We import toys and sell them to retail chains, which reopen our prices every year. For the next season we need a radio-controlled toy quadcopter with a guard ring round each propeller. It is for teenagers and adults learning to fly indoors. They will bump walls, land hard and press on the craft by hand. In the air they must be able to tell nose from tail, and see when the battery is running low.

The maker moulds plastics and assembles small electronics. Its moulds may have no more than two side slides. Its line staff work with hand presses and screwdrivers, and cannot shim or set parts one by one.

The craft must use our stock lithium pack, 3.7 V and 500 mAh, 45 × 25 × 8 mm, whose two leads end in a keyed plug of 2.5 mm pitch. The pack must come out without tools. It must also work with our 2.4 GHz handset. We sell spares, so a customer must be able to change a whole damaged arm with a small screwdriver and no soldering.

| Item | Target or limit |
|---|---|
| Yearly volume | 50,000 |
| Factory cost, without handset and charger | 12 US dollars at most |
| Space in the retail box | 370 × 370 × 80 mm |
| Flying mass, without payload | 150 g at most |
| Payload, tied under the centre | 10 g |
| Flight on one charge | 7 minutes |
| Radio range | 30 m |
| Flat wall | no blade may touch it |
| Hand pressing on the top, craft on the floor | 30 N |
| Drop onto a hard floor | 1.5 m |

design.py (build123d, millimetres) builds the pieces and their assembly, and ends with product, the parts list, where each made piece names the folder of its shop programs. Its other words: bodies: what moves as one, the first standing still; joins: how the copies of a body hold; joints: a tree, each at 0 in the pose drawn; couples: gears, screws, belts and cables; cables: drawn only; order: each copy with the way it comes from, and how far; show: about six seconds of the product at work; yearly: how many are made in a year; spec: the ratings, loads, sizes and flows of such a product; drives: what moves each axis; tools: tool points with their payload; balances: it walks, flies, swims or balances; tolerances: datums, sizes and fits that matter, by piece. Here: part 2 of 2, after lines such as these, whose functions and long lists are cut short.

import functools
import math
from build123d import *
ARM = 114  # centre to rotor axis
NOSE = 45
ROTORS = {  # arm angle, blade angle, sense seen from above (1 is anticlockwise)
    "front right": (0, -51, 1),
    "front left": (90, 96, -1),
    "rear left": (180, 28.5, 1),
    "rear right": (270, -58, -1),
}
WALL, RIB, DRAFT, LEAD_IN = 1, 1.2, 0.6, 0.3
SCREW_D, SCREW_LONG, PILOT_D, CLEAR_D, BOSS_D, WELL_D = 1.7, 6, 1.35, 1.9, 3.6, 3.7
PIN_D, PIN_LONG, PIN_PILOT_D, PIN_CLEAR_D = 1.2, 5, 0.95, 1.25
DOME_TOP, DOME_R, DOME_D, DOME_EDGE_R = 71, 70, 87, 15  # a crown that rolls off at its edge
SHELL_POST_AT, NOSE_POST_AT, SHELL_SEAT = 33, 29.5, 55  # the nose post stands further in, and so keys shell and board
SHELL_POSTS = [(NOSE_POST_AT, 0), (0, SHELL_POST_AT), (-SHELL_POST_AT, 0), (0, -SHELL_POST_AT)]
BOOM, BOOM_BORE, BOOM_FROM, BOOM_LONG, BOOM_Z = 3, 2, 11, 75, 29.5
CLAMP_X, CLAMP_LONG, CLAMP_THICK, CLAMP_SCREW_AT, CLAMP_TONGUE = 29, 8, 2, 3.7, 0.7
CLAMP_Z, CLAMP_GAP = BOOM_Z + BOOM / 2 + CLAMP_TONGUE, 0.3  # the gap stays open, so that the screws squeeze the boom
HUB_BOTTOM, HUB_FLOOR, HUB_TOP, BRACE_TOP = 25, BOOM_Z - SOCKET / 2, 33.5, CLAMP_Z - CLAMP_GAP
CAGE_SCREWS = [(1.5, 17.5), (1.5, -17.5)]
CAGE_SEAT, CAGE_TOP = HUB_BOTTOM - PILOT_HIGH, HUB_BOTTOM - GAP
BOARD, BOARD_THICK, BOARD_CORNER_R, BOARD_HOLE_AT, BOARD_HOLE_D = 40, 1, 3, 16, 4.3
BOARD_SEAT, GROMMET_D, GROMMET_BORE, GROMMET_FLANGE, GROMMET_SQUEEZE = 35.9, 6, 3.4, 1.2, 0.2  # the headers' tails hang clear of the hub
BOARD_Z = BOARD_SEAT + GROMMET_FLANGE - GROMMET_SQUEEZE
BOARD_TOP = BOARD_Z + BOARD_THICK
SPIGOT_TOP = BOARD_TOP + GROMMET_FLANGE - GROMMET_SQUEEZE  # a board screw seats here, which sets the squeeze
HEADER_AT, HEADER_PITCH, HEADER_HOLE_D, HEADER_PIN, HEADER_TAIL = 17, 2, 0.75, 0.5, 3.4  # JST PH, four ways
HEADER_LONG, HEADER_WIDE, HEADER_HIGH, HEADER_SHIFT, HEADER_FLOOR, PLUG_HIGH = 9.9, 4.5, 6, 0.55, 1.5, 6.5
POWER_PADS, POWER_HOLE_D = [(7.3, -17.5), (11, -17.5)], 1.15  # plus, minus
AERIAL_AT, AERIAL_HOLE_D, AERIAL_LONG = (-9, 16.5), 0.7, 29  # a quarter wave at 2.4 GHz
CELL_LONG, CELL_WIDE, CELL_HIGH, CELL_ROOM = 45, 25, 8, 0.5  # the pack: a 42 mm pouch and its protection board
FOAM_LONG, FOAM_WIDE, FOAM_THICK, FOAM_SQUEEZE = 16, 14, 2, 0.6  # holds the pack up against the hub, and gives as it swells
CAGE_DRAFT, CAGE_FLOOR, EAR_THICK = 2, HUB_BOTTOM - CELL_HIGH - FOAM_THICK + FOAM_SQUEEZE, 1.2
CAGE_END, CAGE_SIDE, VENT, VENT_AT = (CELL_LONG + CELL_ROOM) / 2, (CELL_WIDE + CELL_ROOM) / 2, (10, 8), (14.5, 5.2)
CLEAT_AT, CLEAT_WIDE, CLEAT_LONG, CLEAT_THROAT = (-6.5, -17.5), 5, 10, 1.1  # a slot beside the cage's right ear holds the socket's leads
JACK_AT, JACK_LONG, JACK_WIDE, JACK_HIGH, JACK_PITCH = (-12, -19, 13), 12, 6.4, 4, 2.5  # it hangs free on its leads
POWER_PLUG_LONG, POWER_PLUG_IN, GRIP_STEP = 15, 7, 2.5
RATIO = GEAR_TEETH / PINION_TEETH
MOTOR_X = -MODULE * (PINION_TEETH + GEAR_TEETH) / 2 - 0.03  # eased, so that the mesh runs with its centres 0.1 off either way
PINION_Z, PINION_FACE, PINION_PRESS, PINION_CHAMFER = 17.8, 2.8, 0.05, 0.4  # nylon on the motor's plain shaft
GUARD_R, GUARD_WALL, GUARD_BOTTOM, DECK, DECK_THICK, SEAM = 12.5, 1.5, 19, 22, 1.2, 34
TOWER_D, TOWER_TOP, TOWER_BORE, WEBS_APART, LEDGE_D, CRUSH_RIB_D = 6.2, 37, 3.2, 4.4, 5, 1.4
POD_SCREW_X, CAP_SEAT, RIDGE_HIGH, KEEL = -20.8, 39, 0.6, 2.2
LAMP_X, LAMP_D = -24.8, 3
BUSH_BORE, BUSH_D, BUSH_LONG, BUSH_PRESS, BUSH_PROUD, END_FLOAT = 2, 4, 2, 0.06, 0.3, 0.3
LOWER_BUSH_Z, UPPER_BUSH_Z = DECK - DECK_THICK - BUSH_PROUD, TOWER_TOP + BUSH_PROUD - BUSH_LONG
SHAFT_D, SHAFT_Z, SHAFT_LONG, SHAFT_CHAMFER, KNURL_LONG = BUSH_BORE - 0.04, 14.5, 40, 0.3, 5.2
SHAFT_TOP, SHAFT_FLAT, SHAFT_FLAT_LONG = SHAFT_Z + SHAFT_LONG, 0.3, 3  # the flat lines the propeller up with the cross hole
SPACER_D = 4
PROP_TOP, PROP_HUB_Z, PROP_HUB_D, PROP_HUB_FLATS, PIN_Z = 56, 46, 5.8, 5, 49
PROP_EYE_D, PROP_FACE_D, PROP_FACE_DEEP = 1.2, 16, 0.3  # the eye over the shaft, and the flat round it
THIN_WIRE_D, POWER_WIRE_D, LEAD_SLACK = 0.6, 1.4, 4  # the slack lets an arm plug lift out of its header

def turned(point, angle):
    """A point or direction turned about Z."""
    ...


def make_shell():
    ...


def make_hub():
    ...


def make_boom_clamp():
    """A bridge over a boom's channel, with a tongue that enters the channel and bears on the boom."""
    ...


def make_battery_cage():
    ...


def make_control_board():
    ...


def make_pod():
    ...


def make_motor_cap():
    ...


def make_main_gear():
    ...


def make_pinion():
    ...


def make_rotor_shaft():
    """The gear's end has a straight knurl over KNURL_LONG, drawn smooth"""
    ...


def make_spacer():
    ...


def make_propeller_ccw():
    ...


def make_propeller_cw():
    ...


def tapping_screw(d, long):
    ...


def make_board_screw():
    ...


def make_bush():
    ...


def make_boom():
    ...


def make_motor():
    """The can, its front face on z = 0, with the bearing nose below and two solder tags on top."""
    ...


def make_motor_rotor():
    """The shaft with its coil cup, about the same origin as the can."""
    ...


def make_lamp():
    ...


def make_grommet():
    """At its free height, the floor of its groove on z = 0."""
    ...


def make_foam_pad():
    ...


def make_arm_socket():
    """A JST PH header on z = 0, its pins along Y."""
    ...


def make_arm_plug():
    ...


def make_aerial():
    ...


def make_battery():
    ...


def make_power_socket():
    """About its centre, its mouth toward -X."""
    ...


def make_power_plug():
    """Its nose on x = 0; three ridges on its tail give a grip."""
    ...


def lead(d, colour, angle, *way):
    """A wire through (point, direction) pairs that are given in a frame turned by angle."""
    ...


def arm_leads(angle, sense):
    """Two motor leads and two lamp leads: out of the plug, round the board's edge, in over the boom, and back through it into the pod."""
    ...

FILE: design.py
def power_leads():
    """Battery to its plug, in a loop beside the rear right boom; and the socket, through the cleat, to the board's pads."""
    leads, (x, y, low), up = [], JACK_AT, (0, 0, 1)
    back = x - JACK_LONG / 2 + POWER_PLUG_IN - POWER_PLUG_LONG
    for side, colour, pad in zip((1, -1), ("#7a1010", "black"), POWER_PADS):
        pin, shift, z = y + side * JACK_PITCH / 2, -side * POWER_WIRE_D * 0.55, HUB_BOTTOM - CELL_HIGH / 2
        loop = [((-CAGE_END, -5 + shift, z), (-1, 0, 0)), ((-42 - shift, -14, z - 2), (0, -1, -0.3)), ((-36, -20.5 - shift, low + 2), (1, 0, -0.3))]
        leads.append(lead(POWER_WIRE_D, colour, NOSE, *loop, ((back, pin, low), (1, 0, 0))))
        cleat, under = (CLEAT_AT[0], CLEAT_AT[1] - shift), turned((*pad, BOARD_Z), -NOSE)
        slack = [((x + JACK_LONG / 2, pin, low), (1, 0, 0)), ((x + JACK_LONG - 1.5, pin, low + 4), up)]
        leads.append(lead(POWER_WIRE_D, colour, NOSE, *slack, ((*cleat, CAGE_SEAT - EAR_THICK), up), ((*cleat, HUB_BOTTOM), up), (under, up)))
    return leads


if __name__ == "__main__":
    nose, flip = Rot(0, 0, NOSE), Rot(180, 0, 0)
    arms = [Rot(0, 0, arm) for arm, _, _ in ROTORS.values()]
    pods = [arm * Pos(ARM, 0, 0) for arm in arms]
    spins = [blade - arm for arm, blade, _ in ROTORS.values()]
    rotors = [pod * Rot(0, 0, spin) for pod, spin in zip(pods, spins)]
    motors = [pod * Pos(MOTOR_X, 0, DECK) for pod in pods]
    pinions = [motor * Rot(0, 0, 180 - RATIO * spin) for motor, spin in zip(motors, spins)]
    corners = list(GridLocations(2 * BOARD_HOLE_AT, 2 * BOARD_HOLE_AT, 2, 2))
    pod, cap, clamp, boom, bush, lamp = make_pod(), make_motor_cap(), make_boom_clamp(), make_boom(), make_bush(), make_lamp()
    motor, armature, pinion, gear = make_motor(), make_motor_rotor(), make_pinion(), make_main_gear()
    shaft, spacer, ccw, cw = make_rotor_shaft(), make_spacer(), make_propeller_ccw(), make_propeller_cw()
    screw, pin = tapping_screw(SCREW_D, SCREW_LONG), tapping_screw(PIN_D, PIN_LONG)
    grommet, board_screw, socket, plug = make_grommet(), make_board_screw(), make_arm_socket(), make_arm_plug()
    assembly = Compound(children=[
        Location() * make_hub(),  # Hub-1
        nose * make_shell(),  # Shell-1
        *[nose * Pos(*at, SHELL_SEAT - EAR_THICK) * flip * screw for at in SHELL_POSTS],  # Shell screw
        *[at * Pos(0, 0, BOARD_Z) * grommet for at in corners],  # Damping grommet
        Pos(0, 0, BOARD_Z) * make_control_board(),  # Control board-1
        *[at * Pos(0, 0, SPIGOT_TOP) * board_screw for at in corners],  # Board screw
        Pos(*AERIAL_AT, BOARD_TOP) * make_aerial(),  # Aerial-1
        *[at * Pos(HEADER_AT, 0, BOARD_TOP) * socket for at in arms],  # Arm socket
        *[at * Pos(HEADER_AT, 0, BOARD_TOP + HEADER_FLOOR) * plug for at in arms],  # Arm plug
        nose * make_battery_cage(),  # Battery cage-1
        *[nose * Pos(*at, CAGE_SEAT - EAR_THICK) * flip * screw for at in CAGE_SCREWS],  # Cage screw
        nose * Pos(0, 0, CAGE_FLOOR) * make_foam_pad(),  # Foam pad-1
        nose * Pos(-CELL_ROOM / 2, 0, HUB_BOTTOM - CELL_HIGH) * make_battery(),  # Battery-1
        nose * Pos(*JACK_AT) * make_power_socket(),  # Power socket-1
        nose * Pos(*JACK_AT) * Pos(POWER_PLUG_IN - JACK_LONG / 2, 0, 0) * make_power_plug(),  # Battery plug-1
        *[at * Pos(BOOM_FROM, 0, BOOM_Z) * boom for at in arms],  # Boom
        *[at * Pos(CLAMP_X, 0) * clamp for at in arms],  # Boom clamp
        *[at * Pos(CLAMP_X, side * CLAMP_SCREW_AT, CLAMP_Z + CLAMP_THICK) * screw for at in arms for side in (1, -1)],  # Clamp screw
        *[at * pod for at in pods],  # Pod
        *[at * cap for at in pods],  # Motor cap
        *[at * Pos(POD_SCREW_X, 0, CAP_SEAT + WALL) * screw for at in pods],  # Cap screw
        *[at * Pos(LAMP_X, 0, DECK + 1) * Rot(0, 0, 90) * flip * lamp for at in pods],  # Lamp
        *[at * Pos(0, 0, z) * bush for at in pods for z in (LOWER_BUSH_Z, UPPER_BUSH_Z)],  # Bush
        *[at * motor for at in motors[::2]],  # Motor ccw
        *[at * motor for at in motors[1::2]],  # Motor cw
        *[at * armature for at in pinions[::2]],  # Motor rotor ccw
        *[at * armature for at in pinions[1::2]],  # Motor rotor cw
        *[at * Pos(0, 0, PINION_Z - DECK) * pinion for at in pinions],  # Pinion
        *[at * gear for at in rotors],  # Main gear
        *[at * Pos(0, 0, SHAFT_Z) * shaft for at in rotors],  # Rotor shaft
        *[at * Pos(0, 0, UPPER_BUSH_Z + BUSH_LONG) * spacer for at in rotors],  # Spacer
        rotors[0] * ccw,  # Red propeller ccw-1
        rotors[1] * cw,  # Red propeller cw-1
        rotors[2] * ccw,  # Black propeller ccw-1
        rotors[3] * cw,  # Black propeller cw-1
        *[at * Pos(0, PROP_HUB_FLATS / 2 + 0.04, PIN_Z) * Rot(-90, 0, 0) * pin for at in rotors],  # Propeller screw
    ])


# ---------------------------------------------------------------- product

BLACK, RED, WHITE = "#1d1d20 plastic", "#e03426 plastic", "#e8e6e0 plastic"
PROPELLERS = ["Red propeller ccw-1", "Red propeller cw-1", "Black propeller ccw-1", "Black propeller cw-1"]
ABOVE, BELOW, TAIL = [0, 0, 1], [0, 0, -1], turned((-1, 0, 0), NOSE)
MOTOR = "coreless brushed DC motor 8520, 3.7 V, 2 A, 45000 rpm, {}"
SCREW = {"bought": f"TAPPING {SCREW_D}x{SCREW_LONG}"}
RATED_NM, PEAK_NM, ROTOR_RPM = 0.0045, 0.007, 5800  # at the propeller: 1.3 A lasting, 1.9 A speeding up; hover takes 4.2 mN m at 5330 rpm
MOULDED_BAND, TURNED_BAND, PINION_BORE_BAND = 0.1, 0.05, [-0.04, 0.02]


def copies(piece, count=4):
    return [f"{piece}-{k + 1}" for k in range(count)]


def put(names, way=None, travel=30):
    return {"put": names.split(", ") if isinstance(names, str) else names, **({"from": way, "travel": travel} if way else {})}


bodies, joins, joints, couples, drives, arm_steps = {"frame": ["Hub-1"]}, [], [], [], [], []
for n, (name, (angle, blade, sense)) in enumerate(ROTORS.items(), 1):
    winding = f"{'ccw' if sense > 0 else 'cw'}-{(n + 1) // 2}"  # against the rotor's sense, but seen from the shaft's end, which points down
    can, coil, prop = f"Motor {winding}", f"Motor rotor {winding}", PROPELLERS[n - 1]
    lower, upper = f"Bush-{2 * n - 1}", f"Bush-{2 * n}"
    bodies[f"{name} rotor"] = [f"Rotor shaft-{n}", f"Main gear-{n}", f"Spacer-{n}", prop, f"Propeller screw-{n}"]  # the spacer is free to slip
    bodies[f"{name} motor"] = [coil, f"Pinion-{n}"]
    joins += [[f"Boom-{n}", f"Boom clamp-{n}", "clamp"], [f"Boom-{n}", f"Pod-{n}", "glue"], [can, f"Pod-{n}", "press"], [f"Lamp-{n}", f"Pod-{n}", "glue"]]
    joins += [[lower, f"Pod-{n}", "press"], [upper, f"Pod-{n}", "press"], [f"Pinion-{n}", coil, "press"], [f"Main gear-{n}", f"Rotor shaft-{n}", "press"]]
    joins += [[f"Arm socket-{n}", "Control board-1", "solder"], [f"Damping grommet-{n}", "Control board-1", "snap"]]
    joins += [[f"Arm plug-{n}", f"Arm socket-{n}", "press"]]  # held by its contacts and bumps, and pulled out by hand
    for part, x in (("rotor", ARM), ("motor", ARM + MOTOR_X)):
        joints.append({"name": f"{name} {part}", "type": "hinge", "on": "frame", "moves": f"{name} {part}", "at": turned((x, 0, BOOM_Z), angle), "axis": ABOVE})
    couples.append({"follows": f"{name} motor", "drive": f"{name} rotor", "ratio": -RATIO, "between": [f"Pinion-{n}", f"Main gear-{n}"]})
    drives.append({"joint": f"{name} rotor", "by": [can, coil], "rated": RATED_NM, "peak": PEAK_NM, "speed": ROTOR_RPM * 6, "brake": False})
    arm_steps += [
        {"group": f"motor {n}", "steps": [put([can, coil]), put(f"Pinion-{n}", BELOW, 10)]},
        {"group": f"spindle {n}", "steps": [put(f"Rotor shaft-{n}"), put(f"Main gear-{n}", BELOW, 10)]},
        {"group": f"arm {n}", "steps": [
            put(f"Pod-{n}"), put(lower, BELOW, 25), put(upper, ABOVE, 10), put(f"Boom-{n}", turned((-1, 0, 0), angle), 15),
            put(f"@motor {n}", ABOVE), put(f"Lamp-{n}", ABOVE), put(f"Motor cap-{n}", ABOVE), put(f"Cap screw-{n}", ABOVE),
            put(f"@spindle {n}", BELOW, 60),  # slides in without force, free to turn into mesh
            put(f"Spacer-{n}", ABOVE), put(prop, ABOVE), put(f"Propeller screw-{n}", turned((0, 1, 0), blade), 15),
        ]},
        put(f"@arm {n}", ABOVE), put(f"Boom clamp-{n}", ABOVE), put([f"Clamp screw-{2 * n - 1}", f"Clamp screw-{2 * n}"], ABOVE),
    ]


def run(*turns):
    return {f"{name} rotor": 360 * sense * count for (name, (_, _, sense)), count in zip(ROTORS.items(), turns)}


def float_face(inner_d, outer_d, z, band=MOULDED_BAND):
    """A ring face at height z that sets a rotor's end float, and how closely it is held."""
    return {"features": [{"at": [(inner_d + outer_d) / 4, 0, z], "place": band}]}


product = {
    "name": "Toy quadcopter with four-ring propeller guard",
    "yearly": 50000,
    "pieces": {
        "Shell": {"folder": "shell", "material": "ABS", "finish": "#b00c18 paint"},  # glossy metallic lacquer
        "Hub": {"folder": "hub", "material": "PA6-GF30", "finish": BLACK},
        "Battery cage": {"folder": "battery_cage", "material": "ABS", "finish": BLACK},
        "Control board": {"folder": "control_board", "material": "FR4", "finish": "#17602e plastic"},
        "Pod": {"folder": "pod", "material": "PA6-GF30", "finish": BLACK},
        "Motor cap": {"folder": "motor_cap", "material": "ABS", "finish": BLACK},
        "Boom clamp": {"folder": "boom_clamp", "material": "ABS", "finish": BLACK},
        "Pinion": {"folder": "pinion", "material": "PA6", "finish": WHITE},
        "Main gear": {"folder": "main_gear", "material": "acetal (POM)", "finish": WHITE},
        "Rotor shaft": {"folder": "rotor_shaft", "material": "stainless steel 420", "finish": "stainless steel"},
        "Spacer": {"folder": "spacer", "material": "acetal (POM)", "finish": BLACK},
        "Red propeller ccw": {"folder": "propeller_ccw", "material": "PP", "finish": RED},
        "Red propeller cw": {"folder": "propeller_cw", "material": "PP", "finish": RED},
        "Black propeller ccw": {"folder": "propeller_ccw", "material": "PP", "finish": "#2e2f33 plastic"},
        "Black propeller cw": {"folder": "propeller_cw", "material": "PP", "finish": "#2e2f33 plastic"},
        "Boom": {"bought": f"pultruded carbon fibre tube 3 x 3 x {BOOM_LONG}, bore 2", "material": "carbon fibre", "finish": "#3a3a3c plastic", "grams": 0.68},
        "Bush": {"bought": "oil-impregnated sintered bronze bush 2 x 4 x 2", "material": "sintered bronze", "finish": "bronze", "grams": 0.12},
        "Motor cw": {"bought": MOTOR.format("clockwise, black and white leads"), "finish": "steel", "grams": 4.2},
        "Motor rotor cw": {"bought": MOTOR.format("clockwise, black and white leads"), "finish": "copper", "grams": 0.7},
        "Motor ccw": {"bought": MOTOR.format("anticlockwise, red and blue leads"), "finish": "steel", "grams": 4.2},
        "Motor rotor ccw": {"bought": MOTOR.format("anticlockwise, red and blue leads"), "finish": "copper", "grams": 0.7},
        "Lamp": {"bought": "LED 3", "finish": "clear"},
        "Battery": {"bought": "lithium polymer battery 802542, 3.7 V 0.5 Ah 25C, with protection board and thermistor, 45 x 25 x 8 in all", "finish": "aluminium", "grams": 15},  # both act inside the pack
        "Battery plug": {"bought": "keyed two-pin battery plug, 2.5 mm pitch, 8 A", "material": "PA6", "finish": "#c01818 plastic", "grams": 0.25},
        "Power socket": {"bought": "keyed two-pin battery socket, 2.5 mm pitch, 8 A", "material": "PA6", "finish": "#c01818 plastic", "grams": 0.35},
        "Arm socket": {"bought": "JST B4B-PH-K header, 2 A", "material": "PA6", "finish": WHITE, "grams": 0.2},
        "Arm plug": {"bought": "JST PHR-4 plug, 2 A", "material": "PA6", "finish": WHITE, "grams": 0.15},
        "Aerial": {"bought": "insulated wire antenna 2.4 GHz, 31 mm", "material": "copper", "finish": WHITE, "grams": 0.06},
        "Damping grommet": {"bought": f"silicone grommet, bore {GROMMET_BORE}, for a {BOARD_HOLE_D} hole in a 1 mm board", "material": "silicone", "finish": "black rubber", "grams": 0.06},
        "Foam pad": {"bought": f"self-adhesive foam pad {FOAM_LONG} x {FOAM_WIDE} x {FOAM_THICK}", "material": "foam", "finish": "black rubber", "grams": 0.03},
        "Shell screw": SCREW,
        "Board screw": {"bought": f"washer-head tapping screw {SCREW_D} x {SCREW_LONG}", "material": "steel", "finish": "zinc steel", "grams": 0.2,
                        "threads": [{"male": True, "d": SCREW_D, "pitch": -0.6, "from": [0, 0, 0], "to": [0, 0, -SCREW_LONG]}]},
        "Cage screw": SCREW,
        "Cap screw": SCREW,
        "Clamp screw": SCREW,
        "Propeller screw": {"bought": f"TAPPING {PIN_D}x{PIN_LONG}"},
    },
    "bodies": bodies,
    "joins": joins + [
        ["Aerial-1", "Control board-1", "solder"],
        ["Battery-1", "Battery cage-1", "snap"],  # a finger holds the latch aside to let it out
        ["Foam pad-1", "Battery cage-1", "glue"],
        ["Battery plug-1", "Power socket-1", "press"],  # held by its contacts, and pulled out by hand after each flight
    ],
    "joints": joints,
    "couples": couples,
    "drives": drives,
    "balances": True,
    "tolerances": {
        "Rotor shaft": float_face(0, SHAFT_D, 0, TURNED_BAND),
        "Main gear": {"datums": [[(BUSH_BORE + BUSH_D) / 4, 0, LOWER_BUSH_Z - END_FLOAT]], **float_face(0, SHAFT_D, SHAFT_Z)},
        "Pod": float_face(TOWER_BORE, BUSH_D, UPPER_BUSH_Z),
        "Spacer": float_face(BUSH_BORE, SPACER_D, 0),
        **{prop.removesuffix("-1"): float_face(PROP_EYE_D, BUSH_BORE, SHAFT_TOP) for prop in PROPELLERS},
        "Pinion": {"features": [{"at": [0, 0, PINION_FACE / 2], "size": PINION_BORE_BAND}]},  # it grips the motor's shaft even when swollen with damp
    },
    "tools": [{"on": "Battery cage-1", "at": [0, 0, CAGE_FLOOR - WALL], "payload_kg": 0.01}],  # there is no hook: a load is tied through the cage's vents
    # Rails. VBAT: the cell, 3.7 V, 4.25 A in hover, 6 A at full throttle and 8 A speeding up, by 22 AWG leads through the power plug to pads J5 and J6.
    #        +3V0: regulator U4 on the board, 40 mA, for controller U1, radio U2 and the gyro and accelerometer U3.
    # Motors (2 A each speeding up): transistors Q1 to Q4 with diodes D1 to D4, headers J1 to J4 pins 3 and 4, a 30 AWG pair through each boom.
    # A blocked motor would take 6 A: diodes D6 to D9 and R20, R21 give U1 the back voltage of the slowest motor, which it reads in a pause
    #        of the pulses every 20 ms (2.6 V in hover, none if blocked); under 0.3 V for a quarter of a second it cuts all four.
    # Lamps (7 to 17 mA each, by colour): VBAT through a resistor, the same headers' pins 2 and 1, a second pair through each boom, and back
    #        through Q5, with which U1 blinks them while it pairs and when the cell (gauge R14, R15) is low, before it cuts the motors at 3.0 V.
    # There are no brakes, encoders or stop button: U1 arms only at low throttle and cuts the motors on signal loss, and the pilot pulls the plug.
    "cables": [wire for angle, _, sense in ROTORS.values() for wire in arm_leads(angle, sense)] + power_leads(),
    # A motor is changed under its cap, by its two tags; shaft and gear drop out together once the propeller is off; an arm lifts out, plug and all, under its clamp.
    # Leads have no steps here. An arm's harness comes crimped into its plug; its bare ends are fed through the boom and soldered before the cap goes on.
    # The power socket is soldered to the board by its leads, drops through the hub's open frame with it, and its leads are pressed into the cleat
    "order": [
        put("Hub-1"),
        *arm_steps,
        {"group": "board", "steps": [put("Control board-1"), put(copies("Arm socket") + ["Aerial-1"], ABOVE, 10), put(copies("Damping grommet"), ABOVE, 10)]},
        put("@board", ABOVE), put(copies("Board screw"), ABOVE), put(copies("Arm plug"), ABOVE),
        {"group": "cage", "steps": [put("Battery cage-1"), put("Foam pad-1", ABOVE, 15)]},
        put("@cage", BELOW), put(copies("Cage screw", 2), BELOW), put("Power socket-1", BELOW),
        put("Shell-1", ABOVE), put(copies("Shell screw"), BELOW, 45),
        put("Battery-1", TAIL, 70), put("Battery plug-1", TAIL),
    ],
    "show": [
        {"light": True, "seconds": 0.5},
        {"move": run(1, 1, 1, 1), "seconds": 1.2},  # spool up
        {"move": run(5, 5, 5, 5), "seconds": 1.6, "steady": True},  # climb
        {"move": run(8, 8, 10, 10), "seconds": 1.5, "steady": True},  # the rear pair runs faster: forward
        {"move": run(13, 11, 15, 13), "seconds": 1.5, "steady": True},  # one diagonal runs faster: yaw
    ],
    "spec": {
        "grams": 145,  # an estimate, with leads and the parts on the board
        "size": [396, 396, DOME_TOP], "volts": 3.7, "watts": 15.7, "run_hours": 0.117, "drop_mm": 1500, "use": "toy",  # hover without payload; 17.4 W with it
        "loads": [{"on": "Shell-1", "newtons": 30, "way": BELOW, "at": [0, 0, DOME_TOP]}],  # a hand on the dome
    },
}
